We've got a plant-hire chain that wants a radio-controlled tracked mower for motorway banks and dykes, so nobody has to stand on the slope. It goes out to a different crew every week, gets bounced off posts and comes back filthy, so it has to shrug that off. They want a 1,400 mm cut, with a short setting below 35 mm and a rough one above 80 mm. It has to work on 50 degree slopes in any direction, on summer days of 30 °C, for three hours before it needs filling or charging. The cut should follow ground that's 200 mm higher at one end than at the other. I want 150 mm clear under the belly, and 9 km/h for getting to the job.

They already own forestry heads of up to 380 kg, which must go on in place of ours. Those have four M16 threads, 370 mm apart across and 45 mm apart in height. Ready to mow, the machine must fit a trailer bed of 3.5 x 1.75 m and weigh no more than 1.7 t. Crews need to clean the cooling intake without tools and change worn blades on site with hand tools. If the radio drops out, everything stops, and there has to be a stop on the machine too.

We're planning 200 a year, at a build cost of 30,000 euros or less. A plate and welding shop will make it. There's no money for press tools or moulds, and their deburring drum takes nothing over 300 mm, so keep both in mind.

The designer's answer:

**What the bank asks of the tracks**

I start with the heaviest case. The mower comes to 1,480 kg, of which I allow 230 kg for the cutting head. With a 380 kg forestry head instead it is 1,630 kg, or 16 kN. On 50 degrees, 16 x sin 50° = 12.3 kN pulls it downhill. In a turn one track may have to hold all of that. The track's cord runs round the sprocket at 149 mm, so one motor then needs 12.3 x 0.149 = 1.83 kNm.

A radial-piston wheel motor of 470 cm3 gives 1.7 kNm continuously and 2.35 kNm at 350 bar, with no gearbox to buy. At half displacement it turns at 182 rpm; 13 pitches of 72 mm a turn make that 10.2 km/h. Its spring-applied brake holds 2.5 kNm.

Grip falls short. The bank carries 16 x cos 50° = 10.3 kN, so the tracks need a coefficient of 12.3 / 10.3 = 1.19, and firm earth gives about 0.9. A winch roped to the top of the bank must hold the mower there, whichever way it faces, with a brake that closes whenever the machine stops. Its load rating and its place, clear of flails, cage door and battery hatch, have to be worked out, and with a forestry head on it may weigh 70 kg at most.

Sideways, the machine tips over the outer edge of the lower track, 680 mm from the middle. At 50 degrees the centre of gravity must stay below 680 / tan 50° = 571 mm. Facing up or down, the mower stands on the 1,229 mm from first roller to idler, so even a central one must stay below 516 mm. So the fuel tank and battery lie on the belly, the pumps sit at 470 mm and the engine stands between the chassis sides. The coolers, console, oil tank, silencer and air cleaner have to go higher, so I still have to calculate the centre of gravity, with either head on.

For energy I compare a battery with a diesel. The rotor takes 22 kW, so three hours need 66 kWh, about 440 kg at 150 Wh/kg. The diesel with a full tank weighs about 209 kg. The battery would bring the mower to 1.71 t, past the trailer's limit before I add electric motors, and it would use up much of the cost aim. I take a 28.2 kW three-cylinder diesel with three closed-circuit pumps, one for each track and one for the head.

Two 100 x 100 x 6 mm tubes pass through both 8 mm chassis sides and carry the track frames. With all the weight on one track, 325 mm out from the chassis, even one tube alone would see 16 x 0.325 = 5.2 kNm, or 78 MPa of the S355's 355. That leaves room for drops off kerbs.

Each idler is pushed forward by two nested springs with about 20 kN of preload. In reverse it carries both runs of the track. At rated torque that is 2 x 1.7 / 0.149 = 23 kN, and the idler gives way by some 17 mm of its 30. At peak torque it is 32 kN and the idler meets its stop. The track normally slips first; if it can't, its slack might jump the sprocket, which needs a sum before release.

**Cutting without throwing the length away**

Two 700 mm discs would cut the width, but they need 700 mm fore and aft where a flail rotor sweeps 280 mm. The mower is 3.05 m long with the head level. Discs would bring it to about 3.47 m, which leaves only 30 mm on a 3.5 m bed. I choose flails.

The rotor is a 101.6 x 8 mm tube between self-aligning bearings, which forgive a welded housing. At roughly 30 kg/m with its lugs and blades, I estimate its first whirling speed at 6,000 rpm, twice the running speed. Twenty-four pairs of blades reach just over 700 mm to each side. Neighbouring pairs stand opposite each other for balance. The bolts' heads face the rotor's middle, so even the end blades come off with the rotor in place.

A motor on the rotor's axis would stand about 200 mm outside the side plate, where it meets posts. I put it inside, above the rotor, and drive through three V-belts. The guard with its screw heads then ends 97 mm beyond the cut. The motor's 28 cm3 at 3,000 rpm take 84 L/min, and the blade tips run at 314 x 0.14 = 44 m/s. Its 22 kW, with the losses of pump, motor and belts, take practically all of the engine. The controller therefore slows the tracks when the engine sags: in heavy growth on a steep bank, progress is slow.

Cutting height is set by bolting the ground roller's brackets into one of three holes, for 30, 60 or 89 mm with the head level, with matching holes in the skids. On hard, flat ground the arms tilt it, to 33, 70 or 104 mm. A hydraulic adjuster would do it from the radio, but it would cost two more hoses and a valve for something done once a job.

**Lifting and following the ground**

The two lift cylinders could push from below with their full bore, but there they would lie in clippings and stones. I put them above the arms, pulling. A 50 mm bore with a 28 mm rod gives 24 kN at 180 bar. The shortest lever, with the arms lowest, is 169 mm, so both give 8.1 kNm. A 380 kg tool centred 1.08 m out needs 4.0 kNm, before the arms' own weight.

The head rolls 10 degrees each way about a 40 mm pin, which is 1,401 x sin 10° = 243 mm across the cut. The pin's bush is short and loose on purpose. Four sleeved studs in curved slots carry the overhang instead, with 2 mm of end play. A 380 kg tool 376 mm ahead makes 1.4 kNm there, about 8.4 kN on each of two studs with the head level. Two 20 mm ribs carry it on to the coupling plate at 28 MPa.

The springs that centre the roll hook onto our own head, so a forestry head would roll freely between its stops and could crush a hand. Before one goes on, four M16 bolts are screwed through the float plate into holes in the tool plate. They lock the roll, and the head then no longer follows the ground. With 380 kg on, a stump under one end, 0.7 m out, lifts the mower's side at 16 x 0.68 / (0.7 + 0.68) = 7.9 kN. That makes 7.9 x 0.7 = 5.5 kNm, or 5.5 / (4 x 0.088) = 16 kN on each bolt. It acts about 5 mm out from the float plate and bends the bolt to some 330 MPa. A 10.9 bolt yields at 900 MPa, but in 17.5 mm holes one may bear first, and alone it would see 1,300 MPa. The holes must fit closer. With our own head on, the bolts wait in the same threads on 21 mm spacers, clear of the tool plate.

**Plate, and what the drum won't take**

With no tooling money, the structure is S355 plate, laser-cut, bent where needed and welded in jigs; covers and cage are S235. Most round pieces are turned. Only the track rollers are cast to shape: at 12 a machine, 2,400 a year repay a simple sand pattern. The blades, 9,600 a year, are laser-cut from wear plate with a single bend.

Blanks above 300 mm can't be tumbled, so side plates, guards and cage would keep square laser edges. Paint would be thin there and would chip first. Crews could also cut their hands on them, so the shop rounds these edges with a hand grinder before painting, which costs shop time.

**Air, oil and stopping**

Oil cooler and radiator stand in line at the tail, behind a mesh cage on three hinges and two toggle latches. I estimate 8 kW from the oil and 23 kW from the engine. At 0.8 m3/s the air warms by 31 / (1.2 x 0.8) = 32 K, so it leaves at about 62 °C on a 30 °C day.

The oil tank's suction mouth lies over its middle, so that it stays covered on a slope; a baffle keeps returning oil away. Fuel is drawn from a pot in the middle of its tank for the same reason.

The stop button and the radio receiver each open two relays in series. Those cut the pump coils, the brake release and the engine. The fan isn't on them yet and must be. The rotor has no brake of its own; its closed circuit slows it once the pump is centred.

Hoses to the head run in two sleeves to quick couplings on the arms. Track hoses pass through windows in the chassis sides.

**Building and servicing it**

Chassis and track frames are welded first. Fuel tank and battery go in, then engine with pumps, coolers, oil tank, lift and running gear. The tracks are levered on with the grease adjusters let down. Console, exhaust, bonnet, hoop and cage follow. The head is built aside and goes on with four M16 bolts and two springs that centre its roll. The battery comes out through a hatch in the tail.

**Check against the brief**

The model that follows still lacks the winch, and no mower goes out without it.

- Cut: met, 1,401 mm. Rough height: met, at least 89 mm. Short: 33 mm on hard ground, but over 35 once the tracks sink more than 10 mm; brackets and skids need a lower setting.
- Slope of 50 degrees: straight pull and brakes met, though a turn on one track goes past the motor's continuous rating, with turning drag still to be added; grip missed by the sum; tipping still to be calculated; grip, tipping and oil supply to be tested.
- Uneven ground: met, 243 mm.
- Belly: met, 172 mm, and 170 mm under the fuel tank's drain plug. Travel: met, 10.2 km/h.
- Forestry head: met for lift and bolt pattern, not for roll lock. With its roll locked, such a head doesn't follow the ground: a question for the buyer.
- Trailer: met without the winch, 3.05 x 1.56 m and 1,480 kg. A 70 kg winch makes that 1,550 kg, or 1,700 kg with a forestry head, right at the limit: size and weight to be checked with the winch on.
- Three hours: missed at full power on the steepest banks, elsewhere to be tested. 28 L at about 8.4 L/h give 3.3 h at full power. Always across a 50 degree bank, the pot runs dry with some 9 L left, after 2.3 h; always facing down it, with some 12 L left, after 1.9 h. The tank needs more room, or pickups at its sides and front.
- 30 °C: to be tested.
- Intake and blades: met, by hand latches and with hand tools.
- Posts and dirt: not shown. The belt guard, 2 mm sheet, meets posts first and needs a bumper.
- Stops: provided except for the fan and the winch's brake, to be tested.
- 200 a year without press tools or moulds: met but for the rollers' sand pattern, whose cost I must put to the buyer. The drum's limit is met too: edges too large for it are rounded by hand.
- 30,000 euros: not costed. Gearless track motors, welded plate and hand-set cutting height serve it; the winch and the hand grinding add to it.

The hoop protects the console in a slide, not in a full roll. 16 kN sideways at its top would put at least 376 MPa into its 60 x 40 x 3 mm legs, and they would bend. Nobody rides on the machine, but the console could be crushed. The legs need a larger tube, unless the buyer agrees to a bent hoop.

design.py (build123d, millimetres) builds the pieces and their assembly, and ends with product, the parts list, where each made piece names the folder of its shop programs. Its other words: bodies: what moves as one, the first standing still; joins: how the copies of a body hold; joints: a tree, each at 0 in the pose drawn; stops: copies that meet at the end of a range; loops: pins that close a linkage; couples: gears, screws, belts and cables; rolls: how it runs on the floor; springs: their two ends; cables: drawn only; order: each copy with the way it comes from, and how far; show: about six seconds of the product at work; along: threaded on before the wire is fixed; carries: the load of its use; yearly: how many are made in a year; spec: the ratings, loads, sizes and flows of such a product; drives: what moves each axis; tools: tool points with their payload. Part 1 of 7:

FILE: design.py
"""Radio-controlled tracked slope mower with a 1,400 mm flail head. x forward from the sprocket axis, y to the machine's left, z up."""

import math
from functools import cache

from build123d import *


def polar(radius, degrees, centre=(0, 0)):
    return centre[0] + radius * math.cos(math.radians(degrees)), centre[1] + radius * math.sin(math.radians(degrees))


def circle_of(count, diameter, first=0, centre=(0, 0)):
    """The holes of a bolt circle."""
    return [polar(diameter / 2, first + 360 * k / count, centre) for k in range(count)]


def spread(first, last, count):
    return [first + (last - first) * k / (count - 1) for k in range(count)]


def heading(a, b):
    return math.degrees(math.atan2(b[1] - a[1], b[0] - a[0]))


def along(a, b, run, aside=0):
    """The point that lies run from a toward b, and aside to the left of that line."""
    return polar(aside, heading(a, b) + 90, polar(run, heading(a, b), a))


RIGHT, LEFT = -1, 1
SIDES = (RIGHT, LEFT)
UP, DOWN, FORE, AFT = (0, 0, 1), (0, 0, -1), (1, 0, 0), (-1, 0, 0)
CLEAR = {4: 4.5, 5: 5.5, 6: 6.6, 8: 9, 10: 11, 12: 13.5, 14: 15.5, 16: 17.5}  # ISO 273 clearance holes
PITCH = {4: 0.7, 5: 0.8, 6: 1, 8: 1.25, 10: 1.5, 12: 1.75, 14: 1.5, 16: 2, 18: 1.5, 20: 2.5, 30: 2, 48: 2}  # fine for wheel studs (14), hydraulic fittings (18, 30) and tank caps (48)
HEXAGON = {5: (8, 3.5, 4.7), 6: (10, 4, 5.2), 8: (13, 5.3, 6.8), 10: (16, 6.4, 8.4), 12: (18, 7.5, 10.8), 14: (21, 8.8, 12.8), 16: (24, 10, 14.8), 20: (30, 12.5, 18)}  # across flats, head, nut
BUTTON = {5: (9.5, 2.75), 6: (10.5, 3.3)}  # ISO 7380 heads
B6205, B6208, B2208 = (25, 52, 15, 33.6), (40, 80, 18, 52), (40, 80, 23, 52)  # ball bearings: bore, outside, width, inner ring's outside
ROLLER_SEAL, IDLER_SEAL = (32, 52, 7), (50, 80, 8)  # DIN 3760 AS: shaft, outside, width
CLINCH_HOLE = 6.4  # for a self-clinching nut M5
LEAD = 0.8  # lead-in chamfer of bores and shaft ends
SHAFT_FIT, BORE_FIT, SLIDE_FIT = 0.01, -0.02, 0.04  # bearing seats: k5, N7, and G7 after plating for a ring that shifts along its bore

# Undercarriage. Each track unit is drawn about its own middle plane.
TRACK_Y, TRACK_W, TRACK_PITCH = 555, 250, 72  # rubber track 250 x 72, 52 links
CARCASS, CORD, LUG_H, LUG_SWEEP = 20, 7, 34, 76  # the steel cord lies CORD under the inner face
HORN_Y, HORN_H, POCKET = (16, 34), 25, (40, 28, 16)
SPROCKET, SPROCKET_TEETH, SPROCKET_R, TOOTH_H, WHEEL_T = (0, 332), 13, 142, 15, 25  # the cord runs round it on 13 pitches
DRUM_D, DRUM_WALL, DISC_T, DISC_Y = 220, 8, 15, 55
HUB_PILOT, HUB_RECESS, HUB_STUDS = 92, (72, 6), circle_of(5, 150, 24)  # wheel hub, 5 x M14 on 150
ROLLER_R, ROLLER_HALF, ROLLER_RIM, ROLLER_WAIST, ROLLER_DISH = 66, 60, 22, 36, (52, 4)
ROLLER_DRAFT, ROLLER_FILLET, ROLLER_BEVEL = 3, 6, 4  # the waist stays as cast; the rims' bevels lead the horns in and pass the recoil spring
ROLLER_Z, ROLLER_X, ROLLER_STEP = CARCASS + LUG_H + ROLLER_R, 135, 230
LOWER_ROLLERS = [(ROLLER_X + k * ROLLER_STEP, ROLLER_Z) for k in range(5)]
UPPER_ROLLER = (415, 418)
ROLLERS = [*LOWER_ROLLERS, UPPER_ROLLER]
BEARING_Y = ROLLER_HALF - ROLLER_DISH[1] - ROLLER_SEAL[2] - B6205[2]
AXLE_STUB, STUB_PLAY, AXLE_SLOT, AXLE_COLLAR, AXLE_TAP = 20, 0.05, 20.6, 31, 32
ROLLER_SPACER, SHOULDER_SHORT = (ROLLER_SEAL[0], 26), 0.5  # an axle's shoulder stays short of the frame, so that spacers and inner rings are clamped
WASHER_D, WASHER_T = 52, 5
IDLER_R = 148
IDLER = (1364, CARCASS + LUG_H + IDLER_R)
IDLER_HUB_D, IDLER_HUB_HALF, IDLER_HOLES = 100, 44, (52, circle_of(4, 204, 5))
IDLER_BEARING_Y, IDLER_STUB, IDLER_COLLAR, IDLER_SPACER_BORE = IDLER_HUB_HALF - IDLER_SEAL[2] - B6208[2], 30, 48, 41  # carries both runs of the track, 23 kN in reverse
FRAME_GAP, FRAME_T, MOUNT_T = 64, 6, 16  # half the room between the plates; outer and inner plate
FRAME_X, FRAME_Z, FRAME_NOSE = (181, 1430), (103, 283), 42
FORK_W, FORK_X, FRAME_FLOOR_X = 44, (1146, 1200), 1135  # the idler's slot and its roots in top and floor; the floor makes each leg of the fork a channel
TOWER_X, TOWER_Z, TOWER_DIP, BULKHEAD_T = (193, 547), 421, (342, 380), 12
COVER_Z, COVER_H, COVER_T, COVERS = 238, 76, 2, {"Rear": (399, 597), "Front": (867, 1113)}  # x of their screws
LASHINGS = [((170, 158), 48), ((1245, 162), 130)]  # the pad's middle, and the way the ring points
LASHING_PAD, LASHING_PIN, LASHING_BAR, LASHING_RANGE = (46, 52, 12), (32, 8), 10, 110  # the ring's hinge: ahead of the pad's middle, and off the frame
TRACK_MOTOR_D, TRACK_MOTOR_L, TRACK_FLANGE, TRACK_MOTOR_HOLES = 184, 185, (240, 16), circle_of(6, 212, 0)
YOKE_X, YOKE_H, YOKE_Y, YOKE_T, YOKE_TAP, YOKE_PLATE_T, YOKE_PLATE_Z = (1204, 1394), 54, 47, 15, 22, 20, (176, 254)
GUIDE_X, GUIDE_W, GUIDE_T, GUIDE_PLAY = (1215, 1385), 12, 12, 0.4
YOKE_SCREWS = [(y * (YOKE_Y + YOKE_T / 2), IDLER[1] + z) for y in SIDES for z in (-13, 13)]
RECOIL_Z, RECOIL_X, RECOIL_TRAVEL, RECOIL_ROD, RECOIL_THREAD = 222, (390, 1020), 30, 20, 160  # the nut draws the springs up along the thread
# Two nested springs of opposite hand give 175 N/mm and 19.8 kN as fitted. In reverse the idler carries both runs: 15 kN when the track slips, and 23 kN at rated torque, which moves it 17
RECOIL_D, RECOIL_WIRE, RECOIL_COILS, RECOIL_FREE = 100, 20, 24, 736
INNER_RECOIL_D, INNER_RECOIL_WIRE, INNER_RECOIL_COILS, INNER_RECOIL_FREE, RECOIL_GUIDE = 57.5, 11.5, 43, 764, 32
ANCHOR_T, ANCHOR_Z = 20, 189

# Chassis, roll hoop and tanks
CHASSIS_Y, SIDE_T, BELLY_T, BELLY_R = 230, 8, 6, 10
INNER_Y = CHASSIS_Y - SIDE_T
BELLY_Z, DECK_Z, TAIL_X, BELLY_SEAM = 172, 494, -205, 1250
NOSE_FOOT, NOSE_LEAN = (1545, 460), 114  # the nose plate and the bonnet's grille lean back together
NOSE_TOP = polar(150, NOSE_LEAN, NOSE_FOOT)
TAIL = [(TAIL_X, DECK_Z), (TAIL_X, 235), (-140, BELLY_Z)]
NOSE = [(1330, BELLY_Z), (NOSE_FOOT[0], 335), NOSE_FOOT, NOSE_TOP]
BEAM, BEAM_WALL, BEAM_Z = 100, 6, 232
HOOP_X, HOOP_Y, HOOP_TOP, HOOP_R, HOOP_TUBE = 802, 340, 1185, 170, (60, 40, 3)  # on the tube's middle line
BEAMS_X = (260, HOOP_X)
GUSSET_T, GUSSET_X, PEDESTAL_Z, PEDESTAL_T, PEDESTAL_Y, FOOT_HALF = 10, 40, 488, 12, 405, (78, 50)
FOOT_HOLES = [(x, y) for x in (-62, 62) for y in (-32, 32)]
HOOP_Z = PEDESTAL_Z + 2 * PEDESTAL_T
DECK_X, DECK_Y, DECK_T = (TAIL_X, 70), (195, 302), 8
PIVOT, PIVOT_D = (1040, 230), 40  # the lift's axis
BOSS_D, BOSS_L, BUSH_D, BUSH_FLANGE, BOSS_Y = 80, 63, 50, (64, 2.5), 233
BUSH_PRESS, BUSH_PLAY = 0.08, 0.2  # pressing in takes up to 0.08 of the play
CYLINDER_FOOT, LUG_Y, LUG_T, PIN_D, PIN_PLAY, PIN_Y = (915, 458), (245, 305), 10, 25, 0.08, (238, 350)
KEEPER_X, KEEPER_T, KEEPER_HOLES, PIN_GROOVE = (-35, -9.7), 4, [(-24, -15), (-24, 15)], 19
HOSE_WINDOW, MOTOR_WINDOW = (470, 640, 305, 430), ((140, 365), 90)
CRANK_Z, ENGINE_FEET, FOOT_Y, SHELF_Z, ENGINE_MOUNT = 470, (330, 695), 190, 350, (60, 40, 10)
GUARD_BOLTS, STAND_BOLTS = [(x, 474) for x in (230, 390, 550)], [(x, 468) for x in (615, 695)]
BRIDGE_X, BRIDGE_Z, BRIDGE_W, BRIDGE_T, BRIDGE_BOLT_Z = (965, 1190), 585, 50, 8, 465
VALVE_BOLTS, FILTER_BOLTS = [(1310, 480), (1420, 480)], [(1014, 465), (1058, 465)]
BATTERY, BATTERY_X, TRAY_T, STRAP_T, STRAP_BOLT_Y = (175, 278, 190), -25, 10, 4, 163  # case L3
BATTERY_PAD, PAD_SQUEEZED, PAD_Y = (40, 50, 6), 4, 105
HATCH_Y, HATCH_Z, HATCH_LAP, HATCH_T = 180, (254, 478), (30, 10), 2  # the battery comes out through the tail
ISOLATOR_AT, PANEL_HOLE, FUSE_BOLTS = (-150, 330), 22.4, [(-180, 330), (-100, 330)]  # the fuses lie just inside the hatch
TANK_T, FUEL_Y, FUEL_FOOT_X = 2, 215, (1030, 1075)
FILLER, FILLER_LEGS, FILLER_BEND = (1260, 170), (140, 70), (100, 40)  # the neck rises from the tank, and leans out through the bonnet's notch: radius, angle
NECK_D, NECK_WALL, NECK_THREAD, NECK_RELIEF = 48, 3, 13, (45, 4)  # M48 x 2
OIL_NECK_H, OIL_NECK_RUN, SENDER_AT, SENDER_L = 55, 295, {"fuel": (1340, 0), "oil": (210, 60)}, 150  # on the oil tank: up its top from the front, and across
TANK_BOSS, DRAINS = (30, 18, 10), {"fuel": (1160, 0), "oil": (1300, 80)}  # outside, thread, length
FUEL_TANK = [(1095, 380), (1095, BELLY_Z + 2 * BELLY_T), (1322, BELLY_Z + 2 * BELLY_T), (1532, 343), (1532, 380)]  # 28 litres
# The oil tank has 26 litres of room and is filled with 18. Suction mouth and neck lie over its middle: at 55 degrees, whichever way, the mouth is covered from 12 litres and the neck is clear up to 19
OIL_Y, OIL_TANK = 150, [(880, 835), (880, BRIDGE_Z), (1360, BRIDGE_Z), (1360, 715)]
BAFFLE_Y, BAFFLE = -45, [(900, 770), (900, BRIDGE_Z + TANK_T), (1270, BRIDGE_Z + TANK_T), (1270, 690)]  # keeps both returns from the suction mouth
POLES = [(-60, side * 105) for side in SIDES]  # plus and minus, between hatch and strap
PIPE_OUT, FUEL_PIPE, RETURN_PIPE = 25, (10, 1.5, 212), (18, 1.5, 60)  # hose stubs: how far they stand out; diameter, wall, length
SUCTION_PIPE, SUCTION_LEGS, SUCTION_BEND = (28, 2), (30, 186), (56, 102)  # up through the floor, and back down to the tank's middle
POT, POT_AT, POT_HOLE = (101.6, 2, 160), (1265, 0), (4, 8)  # feed and leak-off end in a pot in the tank's middle, which fills through a small hole and over its rim
FUEL_PORTS, SUCTION_PORT, RETURN_PORT, COOLER_RETURN = [(1275, 0), (1275, 30)], (1338, 0), (1135, -95), (-70, 650)
LAMP_HALF, LAMP_BOLT_Y, LAMP_TAB, LAMP_LEAD, LEAD_GROMMET = 135, 152, (30, 8), (80, 575), (6.4, 12)  # the lead leaves the hoop at this y, and enters at this z

# Engine, pumps and cooling
BLOCK_X, BELL_X, PUMP_BOLT_Y, PUMP_PILOT = (170, 560), 730, 73, 101.6  # SAE B flange
FOOT_TOP = SHELF_Z + ENGINE_MOUNT[1] + 12
TAIL_FOOT, TAIL_FOOT_Y, TAIL_SCREW_Y = (1040, 56, 12), 110, 34  # a third pair of mounts carries the pumps' tail: x, width and thickness of their foot
PUMP_UNDER, BEARER, BEARER_BOLTS = 80, (60, 10), [(TAIL_FOOT[0] + x, 295) for x in (-15, 15)]
BEARER_Z = CRANK_Z - PUMP_UNDER - TAIL_FOOT[2] - ENGINE_MOUNT[1]
SILENCER_X, SILENCER_AXIS, SILENCER_D, MANIFOLD = (142, 550), (-165, 950), 136, (370, -150, 775)
SHIELD_X, SHIELD_R, SHIELD_T, SHIELD_OPEN, SHIELD_HOLE, SHIELD_PITCH, SHIELD_STEP = (136, 548), 79, 1.5, 30, 8, 17, 12
SHIELD_SCREWS = [(x, angle) for x in (185, 495) for angle in (-24, 204)]  # angles from the left, over the top
PIPE_D, PIPE_WALL, PIPE_R, PIPE_Z, PIPE_LEGS, PIPE_BENDS, PIPE_WAY = 38, 1.5, 57, 922, (62, 57, 57), (90, 85), 232
CLEANER_X, CLEANER_AXIS, CLEANER_D, CLEANER_BOLTS, STACK = (300, 580), (115, 950), 160, [(340, 786), (495, 786)], (490, 85)
GUARD_T, UPPER_GUARD_Y, UPPER_GUARD_SCREWS = 2, 235, [(220, 762), (244, 762), (494, 716), (494, 696)]
COOLER_Z, COOLER_TOP, COOLER_T, COOLER_FOOT_Y, COOLER_BOLT_Y = DECK_Z + DECK_T, 990, 3, 302, 286
COOLER_X, COOLER_Y, RADIATOR_X, RADIATOR_Y, SHROUD_X = (TAIL_X, -112), 265, (-110, -15), 258, (-13, 50, 92)
COOLER_BOLT_X = (-180, -135, -85, -40, 10, 50)
COOLER_SCREWS, RADIATOR_SCREWS = [(-138, z) for z in (630, 772, 914)], [(-43, 545), (-43, 862)]
SHROUD_KNEE, SHROUD_TOP_Y = 916, 235
FAN_Z, FAN_D, FAN_BOLTS, FAN_GUARD_X, FAN_RINGS = 745, 385, circle_of(4, 436, 30), 128, 11
FAN_GUARD = [(234, COOLER_Z + 10), (234, 900), (176, 964)]
COOLANT_X, COOLANT_WAYS, HOSE_GROMMET = 78, [(172, 912), (185, 550)], (30, 38)  # the radiator's pipes lie on the left, away from the silencer, and stand 25 out of their grommets, for hose and clip
OVERFLOW, CLIP_Z, CLIP_REACH, CLIP_T = (-60, 9), (600, 800), 16, 1  # x and diameter of the overflow hose, and its two clips
SHROUD_HEEL = (66, 560)

# Cage, console, bonnet and transmitter
SKIN_T, MESH_T = 2, 1
CAGE_Y, CAGE_X, CAGE_Z = 265, -213, 440
CAGE = [(CAGE_X, 1019), (-248, 1071), (-443, 1085), (-505, 1018), (-332, CAGE_Z), (CAGE_X, CAGE_Z)]
CAGE_WINDOWS = [[(-430, 1060), (-478, 1011), (-464, 966), (-254, 782), (-254, 1020), (-272, 1048)], [(-452, 927), (-356, 612), (-262, 759)], [(-254, 736), (-349, 588), (-324, 505), (-254, 505)]]
CAGE_SCREWS = [(-350, 1065), (-464, 1043), (-252, 1041), (-457, 903), (-364, 864), (-243, 903), (-243, 762), (-301, 681), (-379, 642), (-243, 659), (-292, 491)]
BACK_WINDOWS = [[(45, -128), (45, 128), (330, 128), (385, 70), (385, -70), (330, -128)], [(425, -70), (425, 70), (470, 112), (560, 112), (560, -112), (470, -112)],
                *[[(45, y * 160), (45, y * 228), (560, y * 228), (560, y * 146), (455, y * 146), (405, y * 102), (345, y * 160)] for y in SIDES]]  # down the back, and across
BACK_SCREWS = [(run, y * across) for y in SIDES for run, across in ((30, 60), (30, 241), (190, 144), (300, 241), (405, 55), (575, 60), (575, 241))]
TOP_WINDOW, TOP_SCREWS = (24, 171, 228), [(run, y) for run in (14, 181) for y in (-170, 0, 170)]
HINGE_AXIS, HINGE_Z, HINGE_H, HINGE_LEAF, HINGE_SCREW = (-209, -271), (545, 703, 912), 58, 27, (18, 17)
LATCH_Z, LATCH_AXIS, LATCH_SCREW, CATCH_X, CATCH_SCREW = (560, 850), (-264, 279), (38, 12), -186, 13
STAND_X, STAND_Z, STAND_T, CONSOLE_MOUNT, CONSOLE_FEET = (592, 720), 715, 6, (30, 18, 6), [(x, y) for x in (625, 700) for y in (-135, 135)]
CONSOLE_X, CONSOLE_Y, CONSOLE_Z, CONSOLE_KNEE, LID_Y, LID_DROP = (592, 790), 190, (STAND_Z + CONSOLE_MOUNT[1], 955), 894, (166, 198), 20
LID_FLANGE, LID_SCREW, LID_SCREW_Y = 24, 15, 90
LID_SEAL, LID_GAP, LID_SEAM, WEEP = (3, 8), 2, 2, (5, 12)  # foam, thickness and width, and what is left of it; the lid's welded corners; drain holes and their way from the walls
STOP_AT, BEACON_AT, KEY_AT, AERIAL_AT = (735, 25), (735, 118), (735, -85), (692, 150)
BOARD, BOARD_AT, BOARD_HOLES, STANDOFF_H = (130, 170, 1.6), (699, -22), [(x, y) for x in (-59, 59) for y in (-79, 0, 79)], 12
RECEIVER_AT, TILT_AT, HARNESS_HOLES, GROMMET = (738, 130), (738, -150), [(617, -45), (617, 45)], (30, 36)
SEPARATOR_AT, SEPARATOR_BOLTS = (662, -178), [(662, -196), (662, -160)]
BONNET_X, BONNET_R, BONNET_TOP, BONNET_CREASE, BONNET_HEM = 795, 6, (188, 963), (273, 862), 610  # at the hoop: half width and height
GRILLE_Z, GRILLE_Y, GRILLE_T, GRILLE_HOLE, GRILLE_PITCH, GRILLE_RIM = (775, 703), 212, 1.5, 8, 13, 13
FILLER_NOTCH = [(1085, BONNET_HEM), (1262, 690), (1304, 674), (1308, BONNET_HEM)]
POST_X, POST_Z, POST_W, POST_T, NOSE_FRAME_T, NOSE_BOLT = 812, 632, 30, 8, 3, (-38, 196)
RADIO_X, RADIO_Y, RADIO = 700, -590, (262, 130, 122)

# Lift and float: drawn from the lift's axis with the head level on the ground
LIFT, LIFT_RANGE, FLOAT_RANGE = 33, 44, 10  # the arms stand LIFT above level
ROD_PIN, ARM_HUB_D, ARM_HUB_Y, HUB_PLAY, WEB_T = (462, 91), 70, (236, 314), 0.05, 6
PIVOT_PIN_Y, SET_SCREW = (171, 314), (12, 20)  # each pin turns with its arm and draws out toward the track
GREASE_HOLE, NIPPLE_TAP, GREASE_OUTLET, GREASE_DEPTH = 10.2, 14, 4, {"pivot": 100, "float": 38}
TOOL_X, TOOL_T, TOOL_Z, FLOAT_Z = 700, 20, (-135, 55), -40
TOOL_RIB_T, TOOL_RIB_X = 12, 590
ARM_TOP, ARM_UNDER = [(60, 36), (405, -2)], [(60, -45), (440, -72)]
ARM = [(410, 142, 20), (486, 132, 30), (510, 95, 30), (536, 38, 20), (TOOL_X - TOOL_T, 38), (TOOL_X - TOOL_T, -114), (651, -138, 6), (630, -104, 20), (606, -90, 30), (545, -94, 60)]
BARREL_D, ROD_D, BARREL_L, EYE_D, EYE_W, PORT_RUNS = 60, 28, 362, 52, 46, (25, 60)  # lift cylinder, bore 50
FLOAT_X, FLOAT_T, FLOAT_HALF, STUD_R, STUD_ANGLES = TOOL_X + BUSH_FLANGE[1], 15, (158, 72), 122, (20, 160, 200, 340)
FLOAT_PIN_OUT = FLOAT_T + 8
SLEEVE_D, SLEEVE_FLANGE, SLEEVE_PLAY, SLOT_PLAY = 22, (40, 6), 2, 1  # the end play takes the tool plate's rolling tolerance, its paint and its bow
FLOAT_BUSH_L, FLOAT_BUSH_PLAY = 18, 0.6  # lets the pin tilt 1.5 degrees, and the sleeves bear at 0.9
COUPLING_X, COUPLING_T, COUPLING_BOLTS, RIB_Y = 782, 15, [(y, z) for y in (-185, 185) for z in (23, 68)], 140
FLOAT_RIB_T = 20  # the two ribs carry the whole overhang of the tool
# Four bolts wait in the float plate on spacers; screwed home without them, they reach 17 into the tool plate and lock a forestry head's roll
LOCK_POINTS, LOCK_SPACER = [polar(88, a, (0, FLOAT_Z)) for a in (36, 144, 216, 324)], (28, CLEAR[16], 21)
SPRING_X, SPRING_POST_L, TOOL_POST, HEAD_POST, SPRING_EYE = 751, 48, (255, 122), (560, -22), (27, 16.5, 5)  # eye: outside, bore, width
POST_D, EYE_TAP = 26, 26
BRACKET_X, BRACKET_T, BRACKET_Y, COUPLER_Z = 576, 12, 310, (177, 242)
COUPLERS = {RIGHT: [(30, -24, COUPLER_Z[1]), (30, -24, COUPLER_Z[0]), (18, 28, COUPLER_Z[1])], LEFT: [(18, y, z) for z in COUPLER_Z[::-1] for y in (-24, 24)]}  # thread, y, z
BULKHEADS = {30: (24, 38, 41, 8), 18: (16, 32, 24, 6)}  # ISO 8434-1, 22L and 12L: the body's size, the tail's length, the lock nut across flats and high
CAPS = [(589, -385, 15), (688, -385, 80), (610, 390, 30), (700, 390, 110)]
LIFT_SPRING_END, LIFT_SPRING_D, SPRING_WIRE = (1240, 412), 44, 7

# Flail head: drawn from the rotor's axis with the skids level
ROTOR = (1078, -72)  # from the lift's axis
HEAD_Y, HEAD_SIDE_T, SHELL_T, SHELL_R = 720, 10, 4, 8
HEAD_INNER = HEAD_Y - HEAD_SIDE_T
HOOD_HINGE, KNUCKLE, HINGE_ROD, HINGE_ROD_WALL, KNUCKLES, ROD_SCREW = (202, 124), (26.9, 3.2), 20, 3, 5, (228, 110)
KNUCKLE_STEP = (2 * HEAD_INNER - 1) / KNUCKLES
KNUCKLE_Y = [(k - KNUCKLES // 2) * KNUCKLE_STEP for k in range(KNUCKLES)]
BACK_X = 2 * SPRING_X - TOOL_X - ROTOR[0]
SHELL = [along(HOOD_HINGE, (60, 170), KNUCKLE[0] / 2 + 0.05, -SHELL_T / 2), (60, 170), (-50, 170), (BACK_X, 75), (BACK_X, 24), polar(44, 270 - LIFT, (BACK_X, 24))]
BRACE_KNEE, BRACE_VENT = (-168, 30), (5, 660)  # an angle closes the shell's rear corner to a box from side to side; its vents, diameter and y
SIDE_LOW = [(-290, -5), (-284, -80), (-302, -128, 14), (-280, -142), (190, -142, 80), (345, -86, 30), (385, -20, 40), (385, 124, 8), (232, 138, 20), (202, 152, 26), (172, 146, 20)]
RIGHT_TOP, LEFT_TOP = [(-150, 358, 110), (-286, 330, 90), (-290, 139)], [(95, 172, 30), (-20, 240, 30), (-120, 172, 30), (-290, 86, 10)]
HEAD_BEAM_Y, HEAD_BEAM_Z, BEAM_WINDOWS = 230, (30, 163), [(-235, y) for y in (-150, 150)]
HOOD_T, HOOD_LIP, HOOD_RANGE, CHEEK_T, HOOD_Y = 4, 259, 52, 5, 708
HOOD_RIB = [(8, 12), (150, 36), (182, 20)]  # along the hood, and depth
HOOD = [along(HOOD_HINGE, (420, 120), KNUCKLE[0] / 2 + 0.05, HOOD_T / 2), (420, 120)]
FLAP_T, FRONT_FLAP_H, REAR_FLAP_H, FLAP_Y, STRIP, FLAP_SCREWS = 6, 250, 172, 702, (28, 3), 9
HOOD_FOOT, HOOD_PIN, HOOD_LUG_T, HOOD_EYE = (-215, 236), (368, 164), 8, (36, 22, 16.1)
EAR_PLATE, EAR_BOLTS, BEAM_EAR = (90, 110, 6), [(x, y) for y in (-41, 41) for x in (-28, 28)], (26, 55)  # the beam's ear reaches so far behind and ahead of its pin
HOOD_BARREL, HOOD_ROD, HOOD_BARREL_L, HOOD_SHOULDER = 40, 20, 345, 40
SKID_T, RUNNER_W, RUNNER_R = 6, 40, 60
RUNNER = [(-284, -140), (-239, -166), (187, -166), (331, -107), (366, -78), (386, -24)]
SKID_TOP = [(371, 62, 60), (340, 112, 50), (290, 120, 45), (252, 92, 50), (214, 32, 40), (159, 6, 30), (107, -60, 90), (-11, -112, 140), (-143, -125, 200), (-297, -94, 16)]
SKID_PIVOT, SKID_ARCS, SKID_DROPS, SKID_HOLE = (-276, -116), [(605, 4.6), (605, 6.9), (463, 0.6)], (0, 6.6, 11.4), 13  # radius and angle of three bolts about the rear one; the skid's three settings
GUSSETS = {"Short": ((-143, -160), 0, 32), "Middle": ((85, -160), 0, 52), "Tall": (along(RUNNER[2], RUNNER[3], 108, SKID_T), heading(*RUNNER[2:4]), 76)}
RIB, RIB_W, RIB_T = [(196, 40), (171, 63), (20, 112), (-70, 92), (-192, 2), (-216, -35)], 34, 5
GROUND_PIVOT, GROUND_SET, GROUND_ROLLER, GROUND_TUBE, GROUND_Y, BRACKET_THICK = (-99, -130), (74, (127, 143.5, 160)), (-205, -119), (101.6, 4), 690, 15
GROUND_HUB, STUB_PILOT, STUB_TAP = (22, 32), (40, 10), 20
ROTOR_TUBE, ROTOR_Y, END_T, STUB_FLANGE, STUB_HOLES = (101.6, 8), 660, 20, (98, 10), circle_of(6, 74)
STATIONS, STATION_Y, FLAIL_R, TIP_R, TIP_ROOM = 24, 664, 72, 140, 7
BLADE_T, BLADE_W, BLADE_KNEE, BLADE_SPLAY, FLAIL_BUSH, FLAIL_LUG_T = 5, 36, 28, 40, (18, 12), 8
BLADE_BEVEL, BLADE_LAND, BLADE_RUN, FLAIL_BUSH_BORE = 30, 1, 100, 12.2
HOUSING_D, HOUSING_T, HOUSING_BOSS, HOUSING_HOLES, PULLER_HOLES, JOURNAL_Y = 160, 10, (88, 16), circle_of(6, 136), circle_of(6, 100), 709
HOUSING_SPIGOT, SKIRT, PULLER_TAP = (112, 704), (STUB_FLANGE[0] + 4, 684), 14  # the spigot runs on as a skirt over the stub's flange, so that nothing winds onto the bearing
SKIRT_LIP, SKIRT_TAPER = 1.5, 10  # the skirt thins toward its mouth, where a folded end flail passes
SIDE_HOLES = (7, [polar(105, angle) for angle in (0, 180, 225, 270, 315)])
IDLE_FLOAT, CIRCLIP, CIRCLIP_GROOVE = 3, (83.5, 70, 2.5), 2.65  # the right bearing locates the rotor, the left one has room both ways; DIN 472: groove, inside, thickness
BELT_ANGLE, BELT_LENGTH, PULLEY_DATUM, BELT_DEPTH = 127, 982, 132, 10  # three XPA belts carry 24 kW at 3,000 rpm
BELT_CENTRES = (BELT_LENGTH - math.pi * PULLEY_DATUM) / 2
MOTOR_AXIS = polar(BELT_CENTRES, BELT_ANGLE)
GUARD_CENTRES = 293
GUARD_END = polar(GUARD_CENTRES, BELT_ANGLE)
PULLEY_R, PULLEY_BORE, PULLEY_Y, PULLEY_RECESS, KEY = PULLEY_DATUM / 2 + 2.8, 30, (739, 789), (62, 12), (8, 7, 36)
KEYWAY_DEPTH, HUB_KEYWAY = 4, 3.3  # DIN 6885
GROOVE_TOP, GROOVE_DEPTH, GROOVE_ANGLE, GROOVES = 12.9, 13.8, 38, (-15, 0, 15)  # ISO 4183 SPA
MOTOR_PLATE_T, MOTOR_PILOT, MOTOR_BOLT, MOTOR_PIVOT, MOTOR_LOCK, JACK_RUN, JACK_TAIL = 15, 82.55, 53.2, 64, 70, GUARD_CENTRES / 2, 68  # SAE A flange
MOTOR_SWING, JACK_LUG, JACK_SCREW = (-12, 15), (44, 12), 90  # the plate swings the motor 13 in, to fit the belts, and 16 out, to tension them
MOTOR_EAR_SLOT = 36  # the outer ear of the motor's flange swings in it
BELT_GUARD_R, BELT_GUARD_Y, VENTS, VENT_W, SPOKE_W, POST_R, POST_RUN, GUARD_POST = 93, 794, (28, 39, 50, 61, 72), 5, 12, 85.5, 45, (10, 1.5)

# Hoses and wiring
PLUGS = {"supply": (-50, -60), "pumps": (-50, -24), "valves": (-50, 32), "engine": (50, -50), "lamps": (50, -18), "panel": (50, 18), "CAN": (50, 50)}  # on the board


def xz(point, y=0):
    return point[0], y, point[1]


def out(side):
    return 0, side, 0


def mirrored(half):
    """A whole outline from its half at positive x."""
    return [*half, *[(-p[0], *p[1:]) for p in reversed(half)]]


def rounded_path(points, close):
    """Lines through points; a point's third number is the radius of its corner."""
    corners = []
    for k, p in enumerate(points):
        here = Vector(p[0], p[1])
        if len(p) > 2 and p[2]:
            u, v = ((Vector(*q[:2]) - here).normalized() for q in (points[k - 1], points[(k + 1) % len(points)]))
            half = math.radians(u.get_angle(v)) / 2
            corners.append((here + u * (p[2] / math.tan(half)), here + (u + v).normalized() * (p[2] / math.sin(half) - p[2]), here + v * (p[2] / math.tan(half))))
        else:
            corners.append((here,))
    edges = [Edge.make_three_point_arc(*c) for c in corners if len(c) == 3]
    edges += [Edge.make_line(a[-1], b[0]) for a, b in zip(corners, corners[1:] + corners[:close]) if (a[-1] - b[0]).length > 1e-6]
    return Wire(edges)


def upward(wire):
    face = Face(wire)
    return face if face.normal_at().Z > 0 else -face


class Outline(BaseSketchObject):
    """A closed outline with rounded corners."""

    def __init__(self, points, mode=Mode.ADD):
        super().__init__(upward(rounded_path(points, True)), mode=mode)


class Folded(BaseSketchObject):
    """The section of a bent sheet: points run along one face, the metal lies to their left, radius is the inner one."""

    def __init__(self, points, thickness, radius, mode=Mode.ADD):
        ways = [heading(a, b) for a, b in zip(points, points[1:])]
        near, far = [], []
        for p, before, after in zip(points, ways[:1] + ways, ways + ways[-1:]):
            turn = (after - before + 180) % 360 - 180
            radii = (0, 0) if abs(turn) < 1e-6 else (radius + thickness, radius) if turn > 0 else (radius, radius + thickness)
            near.append((*p, radii[0]))
            far.append((*polar(thickness / math.cos(math.radians(turn / 2)), before + turn / 2 + 90, p), radii[1]))
        super().__init__(upward(rounded_path(near + far[::-1], True)), mode=mode)


class Holes(BaseSketchObject):
    """Round holes of one diameter."""

    def __init__(self, diameter, points, mode=Mode.SUBTRACT):
        super().__init__(Compound([Pos(*p) * Face(Wire.make_circle(diameter / 2)) for p in points]), mode=mode)


class Slots(BaseSketchObject):
    """Round-ended slots of one width, each from centre to centre."""

    def __init__(self, width, ends, mode=Mode.SUBTRACT):
        r = width / 2
        slots = [[(*along(a, b, run, aside), r) for run, aside in ((-r, -r), (math.dist(a, b) + r, -r), (math.dist(a, b) + r, r), (-r, r))] for a, b in ends]
        super().__init__(Compound([upward(rounded_path(s, True)) for s in slots]), mode=mode)


class ArcSlots(BaseSketchObject):
    """Curved slots of one width about a centre, each (radius, first angle, last angle), with round or square ends."""

    def __init__(self, width, centre, arcs, round_ends=True, mode=Mode.SUBTRACT):
        faces = []
        for r, a, b in arcs:
            outer, inner = ([polar(radius, angle, centre) for angle in (a, (a + b) / 2, b)] for radius in (r + width / 2, r - width / 2))
            ends = [Edge.make_three_point_arc(outer[k], polar(width / 2, angle + turn, polar(r, angle, centre)), inner[k]) if round_ends else Edge.make_line(outer[k], inner[k])
                    for k, angle, turn in ((0, a, -90), (2, b, 90))]
            faces.append(upward(Wire([Edge.make_three_point_arc(*outer), Edge.make_three_point_arc(*inner), *ends])))
        super().__init__(Compound(faces), mode=mode)


class Facets(BasePartObject):
    """A folded sheet from its flat outer faces; each hangs on an earlier one by the edge that they share. radius is the inner one."""

    def __init__(self, polygons, thickness, radius, mode=Mode.ADD):
        drawn = [[Vector(p) for p in polygon] for polygon in polygons]
        middle = sum((p for polygon in drawn for p in polygon), Vector()) / sum(map(len, drawn))
        normals = [Face(Wire.make_polygon(polygon)).normal_at() for polygon in drawn]
        normals = [n if n.dot(polygon[0] - middle) > 0 else -n for n, polygon in zip(normals, drawn)]
        flats, folds = list(drawn), []
        for j in range(1, len(drawn)):
            i, corner = next((i, shared[0]) for i in range(j) if len(shared := [p for p in drawn[i] if p in drawn[j]]) == 2)
            angle, edge = normals[i].get_angle(normals[j]), normals[i].cross(normals[j]).normalized()
            back, inward = (radius + thickness) * math.tan(math.radians(angle / 2)), {i: normals[i].cross(edge), j: edge.cross(normals[j])}
            for k, way in inward.items():
                kept = []
                for p, q in zip(flats[k], flats[k][1:] + flats[k][:1]):
                    a, b = ((v - corner).dot(way) - back for v in (p, q))
                    kept += [p] * (a > 0) + [p + (q - p) * (a / (a - b))] if a * b < 0 else [p] * (a > 0)
                flats[k] = kept
            folds.append((i, corner, edge, angle, back, inward))
        solids = [Solid.extrude(Face(Wire.make_polygon(flat)), -n * thickness) for flat, n in zip(flats, normals)]
        for i, corner, edge, angle, back, inward in folds:
            spans = [[(p - corner).dot(edge) for p in flats[k] if abs((p - corner).dot(way) - back) < 1e-5] for k, way in inward.items()]
            a, b = (corner + inward[i] * back + edge * s for s in (max(map(min, spans)), min(map(max, spans))))
            section = Face(Wire.make_polygon([a, b, b - normals[i] * thickness, a - normals[i] * thickness]))
            solids.append(Solid.revolve(section, angle, Axis(a - normals[i] * (radius + thickness), edge)))
        super().__init__(solids[0].fuse(*solids[1:], tol=1e-4).clean(), mode=mode)


class Rod(BasePartObject):
    """A cylinder from a to b."""

    def __init__(self, diameter, a, b, edge=0, mode=Mode.ADD):
        run = Vector(b) - Vector(a)
        rod = Solid.make_cylinder(diameter / 2, run.length, Plane(a, z_dir=run))
        super().__init__(rod.chamfer(edge, None, rod.edges().filter_by(GeomType.CIRCLE)) if edge else rod, mode=mode)


class Drill(BasePartObject):
    """Holes under screw seats (see seat)."""

    def __init__(self, diameter, seats, depth, skip=0):
        super().__init__(Compound([at * Pos(0, 0, -skip - depth) * Solid.make_cylinder(diameter / 2, depth) for at in seats]), mode=Mode.SUBTRACT)


class Block(BasePartObject):
    """A box between two x, two y and two z, with its edges rounded."""

    def __init__(self, xs, ys, zs, radius=0, mode=Mode.ADD):
        block = Solid.make_box(*(abs(b - a) for a, b in (xs, ys, zs)), Plane((min(xs), min(ys), min(zs))))
        super().__init__(block.fillet(radius, block.edges()) if radius else block, mode=mode)


def seat(point, way):
    """The place of a screw or a turned piece: its origin at point, its head toward way."""
    return Location(Plane(tuple(point), z_dir=way))


def under(seats, depth):
    """The places of the nuts that lie depth under these screws."""
    return [at * Pos(0, 0, -depth) * Rot(180, 0, 0) for at in seats]


def both_ends(half):
    """The profile (radius, z) of a turned piece from its half at positive z."""
    return [*half, *[(r, -z, *corner) for r, z, *corner in reversed(half)]]


def seats_on(plane, points, lift=0):
    """Screw seats at these points of a plane, lift above it."""
    return [Location(plane) * Pos(*p, lift) for p in points]


def strip_plane(a, b):
    """The plane of a sheet that runs from a to b in the side view: x from a toward b, z to the right of that line, where a Folded sheet has its air."""
    return Plane(xz(a), x_dir=xz(polar(1, heading(a, b))), z_dir=xz(polar(1, heading(a, b) - 90)))


def tilt(degrees):
    """A turn in the side view, anticlockwise as seen from the right."""
    return Rot(0, -degrees, 0)


def pair(y, x=0, z=0):
    """A place on the right and one on the left."""
    return [Pos(x, side * y, z) for side in SIDES]


def side_seats(points, y, sides=SIDES):
    """Seats on the side faces at y, heads outward."""
    return [Location(Plane(xz(p, side * y), x_dir=FORE, z_dir=out(side))) for side in sides for p in points]


def copies(piece, places, frame=Location()):
    return [frame * at * piece for at in places]


# ---------------------------------------------------------------- standard parts

def make_bolt(d, length):
    flats, head, _ = HEXAGON[d]
    with BuildPart() as bolt:
        with BuildSketch():
            RegularPolygon(flats / 2, 6, major_radius=False)
        extrude(amount=head)
        Rod(d, (0, 0, 0), (0, 0, -length))
    return bolt.part


def make_cap_screw(d, length):
    with BuildPart() as screw:
        Rod({4: 7, 6: 10, 8: 13, 10: 16}[d], (0, 0, 0), (0, 0, d))
        Rod(d, (0, 0, 0), (0, 0, -length))
        with BuildSketch(Plane.XY.offset(d)):
            RegularPolygon(0.4 * d, 6, major_radius=False)
        extrude(amount=-d / 2, mode=Mode.SUBTRACT)
    return screw.part


def make_button_screw(d, length):
    across, head = BUTTON[d]
    with BuildPart() as screw:
        with BuildSketch(Plane.XZ):
            Outline([(0, -length), (d / 2, -length), (d / 2, 0), (across / 2, 0), (across / 2, head / 4), (d / 2, head), (0, head)])
        revolve(axis=Axis.Z)
    return screw.part


def make_nut(d, insert=False):
    flats, _, height = HEXAGON[d]
    with BuildPart() as nut:
        with BuildSketch():
            RegularPolygon(flats / 2, 6, major_radius=False)
        extrude(amount=height)
        if insert:
            Rod(0.9 * flats, (0, 0, height), (0, 0, height + 0.3 * d))
        Hole(d / 2)
    return nut.part


def make_set_screw(d, length):
    with BuildPart() as screw:
        Rod(d, (0, 0, 0), (0, 0, -length))
        with BuildSketch():
            RegularPolygon(d / 4, 6, major_radius=False)
        extrude(amount=-d / 2, mode=Mode.SUBTRACT)
    return screw.part


def make_grease_nipple():
    with BuildPart() as nipple:
        with BuildSketch(Plane.XZ):
            Outline([(0, -8), (6, -8), (6, 4), (2.4, 6), (2.4, 9), (3.25, 10), (3.25, 12), (2, 14), (0, 14)])
        revolve(axis=Axis.Z)
        with BuildSketch():
            RegularPolygon(7, 6, major_radius=False)
        extrude(amount=4)
    return nipple.part


def make_sleeve(outside, bore, length):
    with BuildPart() as sleeve:
        with BuildSketch():
            Circle(outside / 2)
            Circle(bore / 2, mode=Mode.SUBTRACT)
        extrude(amount=length)
    return sleeve.part


def make_rubber_mount(diameter, height, d):
    """A bobbin with a stud below and a tapped hole above."""
    with BuildPart() as mount:
        Rod(diameter, (0, 0, 0), (0, 0, height))
        Rod(d, (0, 0, 0), (0, 0, -d))
        Drill(d, [Pos(0, 0, height)], 1.8 * d)
    return mount.part


def make_grommet(bore, hole, sheet):
    """z = 0 is the top of the sheet."""
    inside, groove, rim = bore / 2, hole / 2, hole / 2 + min(3, hole / 16)
    with BuildPart() as grommet:
        with BuildSketch(Plane.XZ):
            Outline([(inside, 3, 1), (rim, 3, 2), (rim, 0), (groove, 0), (groove, -sheet), (rim, -sheet), (rim, -sheet - 3, 2), (inside, -sheet - 3, 1)])
        revolve(axis=Axis.Z)
    return grommet.part


def make_clinch_nut():
    """z = 0 is the sheet's far face."""
    with BuildPart() as nut:
        Rod(8.7, (0, 0, 0), (0, 0, 2))
        Rod(CLINCH_HOLE, (0, 0, -0.9), (0, 0, 0))
        Hole(2.5)
    return nut.part


def make_inner_ring(bearing):
    return make_sleeve(bearing[3], bearing[0], bearing[2])


def make_outer_ring(bearing):
    return make_sleeve(bearing[1], bearing[3] + 0.2, bearing[2])


# ---------------------------------------------------------------- undercarriage

def wrap(wheels, offset):
    """A band round wheels (centre, radius), anticlockwise: for each wheel its centre, its radius and the angles at which the band comes and goes."""
    leaves = [heading(a, b) - math.degrees(math.acos((ra - rb) / math.dist(a, b))) for (a, ra), (b, rb) in zip(wheels, wheels[1:] + wheels[:1])]
    return [(c, r + offset, leaves[k - 1], leaves[k - 1] + (leaves[k] - leaves[k - 1]) % 360) for k, (c, r) in enumerate(wheels)]


class Band(BaseSketchObject):
    """All that a band round wheels encloses."""

    def __init__(self, wheels, offset=0, mode=Mode.ADD):
        arcs = [[polar(r, angle, c) for angle in (a, (a + b) / 2, b)] for c, r, a, b in wrap(wheels, offset)]
        edges = [e for arc, after in zip(arcs, arcs[1:] + arcs[:1]) for e in (Edge.make_three_point_arc(*arc), Edge.make_line(arc[2], after[0]))]
        super().__init__(upward(Wire(edges)), mode=mode)


def make_track():
    wheels = [(SPROCKET, SPROCKET_R), (LOWER_ROLLERS[0], ROLLER_R), (IDLER, IDLER_R), (UPPER_ROLLER, ROLLER_R)]
    arcs = wrap(wheels, CORD)
    runs = [(math.radians(b - a) * r, math.dist(polar(r, b, c), polar(after[1], b, after[0]))) for (c, r, a, b), after in zip(arcs, arcs[1:] + arcs[:1])]
    length = sum(map(sum, runs))
    links = round(length / TRACK_PITCH)

    def station(link, y=0):
        """The plane across the track at that link: x along the track, y outward from its inner face."""
        s = (link * length / links + math.radians((180 - arcs[0][2]) % 360) * arcs[0][1]) % length
        for (c, r, a, b), (curved, straight) in zip(arcs, runs):
            if s <= curved + straight:
                angle = a + math.degrees(min(s, curved) / r)
                point = polar(max(s - curved, 0), angle + 90, polar(r - CORD, angle, c))
                return Plane(xz(point, y), x_dir=xz(polar(1, angle + 90)), z_dir=(0, 1, 0))
            s -= curved + straight

    def tooth(plane, foot, tip, base, top):
        return Wire.make_polygon([plane.from_local_coords(p) for p in ((-base / 2, foot), (base / 2, foot), (top / 2, tip), (-top / 2, tip))])

    edge, rake = TRACK_W / 2, LUG_SWEEP / TRACK_PITCH
    lugs = [Solid.make_loft([tooth(station(k + (side + 1) / 4 + rake * f, side * y), CARCASS - 2.5, CARCASS + LUG_H, base, 15)
                             for f, y, base in ((0, edge - 1, 36), (0.4, edge / 2, 36), (1, 3, 30))], ruled=True) for k in range(links) for side in SIDES]
    horns = [Solid.extrude(Face(tooth(station(k + 0.5, y), 4, -HORN_H, 32, 16)), (0, HORN_Y[1] - HORN_Y[0], 0)) for k in range(links) for y in (-HORN_Y[1], HORN_Y[0])]
    pockets = [Solid.extrude(Face(tooth(station(k, -POCKET[1] / 2), -5, POCKET[2], POCKET[0], POCKET[0] - 8)), (0, POCKET[1], 0)) for k in range(links)]
    with BuildPart() as track:
        with BuildSketch(Plane.XZ):
            Band(wheels, CARCASS)
            Band(wheels, mode=Mode.SUBTRACT)
        extrude(amount=edge, both=True)
        add(pockets, mode=Mode.SUBTRACT, clean=False)
        add(lugs + horns, clean=False)
    return track.part


def make_sprocket_ring():
    with BuildPart() as ring:
        with BuildSketch():
            Circle(SPROCKET_R)
            with PolarLocations(SPROCKET_R, SPROCKET_TEETH, 180):
                Outline([(-5, -16), (TOOTH_H, -8, 4), (TOOTH_H, 8, 4), (-5, 16)])
            Circle(DRUM_D / 2 - DRUM_WALL - 4, mode=Mode.SUBTRACT)
        extrude(amount=WHEEL_T / 2, both=True)
    return ring.part


def make_sprocket_drum():
    return make_sleeve(DRUM_D, DRUM_D - 2 * DRUM_WALL, DISC_Y - WHEEL_T / 2)


def make_sprocket_disc():
    with BuildPart() as disc:
        with BuildSketch():
            Circle(112)
            Holes(HUB_PILOT + 0.4, [(0, 0)])
            Holes(CLEAR[14], HUB_STUDS)
        extrude(amount=DISC_T)
    return disc.part


def make_track_motor():
    """Radial-piston wheel motor with its disc brake; z = 0 is the track's middle plane."""
    face = -FRAME_GAP
    with BuildPart() as motor:
        Rod(TRACK_FLANGE[0], (0, 0, face), (0, 0, face + TRACK_FLANGE[1]), 1)
        Rod(160, (0, 0, face), (0, 0, DISC_Y - 21), 6)
        Rod(TRACK_MOTOR_D, (0, 0, face + 5), (0, 0, face - 110), 4)
        Rod(150, (0, 0, face), (0, 0, face - TRACK_MOTOR_L), 10)
        Block((0, 78), (-45, 45), (face - TRACK_MOTOR_L + 12, face - 100), 4)
        Rod(70.2, (0, 0, -30), (0, 0, DISC_Y), mode=Mode.SUBTRACT)
        Drill(CLEAR[12], [Pos(*p, face + TRACK_FLANGE[1]) for p in TRACK_MOTOR_HOLES], TRACK_FLANGE[1])
    return motor.part


def make_track_hub():
    with BuildPart() as hub:
        Rod(70, (0, 0, -29.8), (0, 0, DISC_Y))
        Rod(180, (0, 0, DISC_Y - 20.8), (0, 0, DISC_Y))
        Rod(HUB_PILOT, (0, 0, DISC_Y - 5), (0, 0, DISC_Y + DISC_T))
        Drill(HUB_RECESS[0], [Pos(0, 0, DISC_Y + DISC_T)], HUB_RECESS[1] + 1)
        for stud in HUB_STUDS:
            Rod(14, (*stud, DISC_Y), (*stud, DISC_Y + DISC_T + 18))
    return hub.part


def make_hub_cap():
    with BuildPart() as cap:
        Rod(HUB_PILOT - 2, (0, 0, 0), (0, 0, 4))
        chamfer(cap.edges().sort_by(Axis.Z)[-1], 2)
        Drill(HUB_PILOT - 16, [Pos(0, 0, 4)], 1)
        Drill(8, [Pos(0, 0, 4)], 3)
        Rod(HUB_RECESS[0], (0, 0, -HUB_RECESS[1]), (0, 0, 1), 0.5)
    return cap.part


def make_wheel_nut():
    flats, _, height = HEXAGON[14]
    with BuildPart() as nut:
        with BuildSketch():
            RegularPolygon(flats / 2, 6, major_radius=False)
        extrude(amount=height + 2)
        Rod(30, (0, 0, 0), (0, 0, 3))
        Hole(7)
    return nut.part


def make_roller():
    bore, floor, rim = (B6205[1] + BORE_FIT) / 2, ROLLER_HALF - ROLLER_DISH[1], ROLLER_HALF - ROLLER_RIM
    with BuildPart() as roller:
        with BuildSketch(Plane.XZ):
            Outline(both_ends([(bore - 3, BEARING_Y), (bore, BEARING_Y), (bore, floor - LEAD), (bore + LEAD, floor), (ROLLER_DISH[0], floor), (ROLLER_DISH[0] + ROLLER_DISH[1], ROLLER_HALF),
                               (ROLLER_R - 2, ROLLER_HALF), (ROLLER_R, ROLLER_HALF - 2), (ROLLER_R, rim + ROLLER_BEVEL), (ROLLER_R - ROLLER_BEVEL, rim), (ROLLER_WAIST, rim - ROLLER_DRAFT, ROLLER_FILLET)]))
        revolve(axis=Axis.Z)
    return roller.part


def axle(diameters, collar, frame, end):
    """The half profile of a fixed axle: collar between the bearings, their seats, and a stub for the frame."""
    collar_r, seat_r, stub, shoulder = diameters[0] / 2, (diameters[1] + SHAFT_FIT) / 2, (diameters[2] - STUB_PLAY) / 2, frame - SHOULDER_SHORT
    return [(collar_r, collar), (seat_r, collar), (seat_r, shoulder - 0.5), (seat_r - 0.5, shoulder), (stub, shoulder), (stub, end - LEAD), (stub - LEAD, end)]


def make_roller_axle():
    end = FRAME_GAP + FRAME_T - 1
    with BuildPart() as shaft:
        with BuildSketch(Plane.XZ):
            Outline(both_ends([*axle((AXLE_COLLAR, B6205[0], AXLE_STUB), BEARING_Y, FRAME_GAP, end), (0, end)]))
        revolve(axis=Axis.Z)
        Drill(12, [seat((0, 0, way * end), (0, 0, way)) for way in SIDES], AXLE_TAP)
    return shaft.part

def make_roller_spacer():
    return make_sleeve(*ROLLER_SPACER, FRAME_GAP - BEARING_Y - B6205[2])


def make_idler_spacer():
    return make_sleeve(IDLER_SEAL[0], IDLER_SPACER_BORE, YOKE_Y - IDLER_BEARING_Y - B6208[2])


def make_shaft_seal(shaft, outside, width):
    """Its two lips run on the spacer."""
    r, big = shaft / 2, outside / 2
    with BuildPart() as seal:
        with BuildSketch(Plane.XZ):
            Outline([(r, 1), (r + 2, 1), (r + 3, width - 2), (big - 2, width - 2), (big - 2, 0), (big, 0), (big, width), (r, width)])
        revolve(axis=Axis.Z)
    return seal.part


def make_axle_washer():
    return make_sleeve(WASHER_D, CLEAR[12], WASHER_T)


def make_idler_disc():
    with BuildPart() as disc:
        with BuildSketch():
            Circle(IDLER_R)
            Holes(IDLER_HUB_D + 0.4, [(0, 0)])
            Holes(*IDLER_HOLES)
        extrude(amount=WHEEL_T / 2, both=True)
    return disc.part


def make_idler_hub():
    bore, floor, r = (B6208[1] + BORE_FIT) / 2, IDLER_BEARING_Y, IDLER_HUB_D / 2
    with BuildPart() as hub:
        with BuildSketch(Plane.XZ):
            Outline(both_ends([(bore - 3, floor), (bore, floor), (bore, IDLER_HUB_HALF - LEAD), (bore + LEAD, IDLER_HUB_HALF), (r - 1, IDLER_HUB_HALF), (r, IDLER_HUB_HALF - 1)]))
        revolve(axis=Axis.Z)
    return hub.part


def make_idler_axle():
    end = YOKE_Y + YOKE_T - 1
    with BuildPart() as shaft:
        with BuildSketch(Plane.XZ):
            Outline(both_ends([*axle((IDLER_COLLAR, B6208[0], IDLER_STUB), IDLER_BEARING_Y, YOKE_Y, end), (0, end)]))
        revolve(axis=Axis.Z)
    return shaft.part


def make_yoke_arm():
    low, high = IDLER[1] - YOKE_H / 2, IDLER[1] + YOKE_H / 2
    with BuildPart() as arm:
        with BuildSketch(Plane.XZ):
            Outline([(YOKE_X[0], low), (YOKE_X[1], low, 12), (YOKE_X[1], high, 12), (YOKE_X[0], high)])
            Holes(IDLER_STUB, [IDLER])
        extrude(amount=YOKE_T / 2, both=True)
        Drill(8, [seat((YOKE_X[0], 0, z), AFT) for _, z in YOKE_SCREWS[:2]], YOKE_TAP)
    return arm.part


def make_yoke_plate():
    half, neck, shoulder = YOKE_Y + YOKE_T + 1.5, FRAME_GAP - GUIDE_W - 3, IDLER[1] + YOKE_H / 2 - 1
    with BuildPart() as plate:
        with BuildSketch(Plane.YZ.offset(YOKE_X[0])):
            Outline(mirrored([(half, YOKE_PLATE_Z[0], 3), (half, shoulder, 3), (neck, shoulder, 4), (neck - 20, YOKE_PLATE_Z[1], 6)]))
            Holes(CLEAR[8], YOKE_SCREWS)
            Holes(CLEAR[12], [(0, RECOIL_Z)])
        extrude(amount=-YOKE_PLATE_T)
    return plate.part


def make_track_adjuster():
    """Grease cylinder with its spring seat and recoil rod, along x."""
    with BuildPart() as adjuster:
        Rod(36, (RECOIL_X[1], 0, 0), (YOKE_X[0] - YOKE_PLATE_T, 0, 0))
        Rod(56, (RECOIL_X[1], 0, 0), (RECOIL_X[1] + 130, 0, 0), 3)
        Rod(RECOIL_D, (RECOIL_X[1], 0, 0), (RECOIL_X[1] + 12, 0, 0))
        Rod(RECOIL_GUIDE, (RECOIL_X[0] + RECOIL_TRAVEL, 0, 0), (RECOIL_X[1] + 5, 0, 0), 1)  # its end is the stop, before the springs are solid
        Rod(RECOIL_ROD, (RECOIL_X[0] - ANCHOR_T - RECOIL_THREAD, 0, 0), (RECOIL_X[1], 0, 0))
        Rod(10, (RECOIL_X[1] + 35, -36, 0), (RECOIL_X[1] + 35, 36, 0), 2)  # grease valve, behind the front cover
        Drill(12, [seat((YOKE_X[0] - YOKE_PLATE_T, 0, 0), FORE)], 26)
    return adjuster.part


def make_recoil_spring():
    return make_sleeve(RECOIL_D, RECOIL_D - 2 * RECOIL_WIRE, RECOIL_X[1] - RECOIL_X[0])


def make_inner_recoil_spring():
    return make_sleeve(INNER_RECOIL_D, INNER_RECOIL_D - 2 * INNER_RECOIL_WIRE, RECOIL_X[1] - RECOIL_X[0])


def make_spring_anchor():
    with BuildPart() as anchor:
        with BuildSketch(Plane.YZ.offset(RECOIL_X[0])):
            Outline(mirrored([(22, RECOIL_Z - RECOIL_D / 2), (34, ANCHOR_Z), (FRAME_GAP, ANCHOR_Z), (FRAME_GAP, FRAME_Z[1] - FRAME_T)]))
            Holes(RECOIL_ROD + 1, [(0, RECOIL_Z)])
        extrude(amount=-ANCHOR_T)
    return anchor.part


def make_guide_bar():
    with BuildPart() as bar:
        Block(GUIDE_X, (-GUIDE_W / 2, GUIDE_W / 2), (-GUIDE_T / 2, GUIDE_T / 2))
    return bar.part
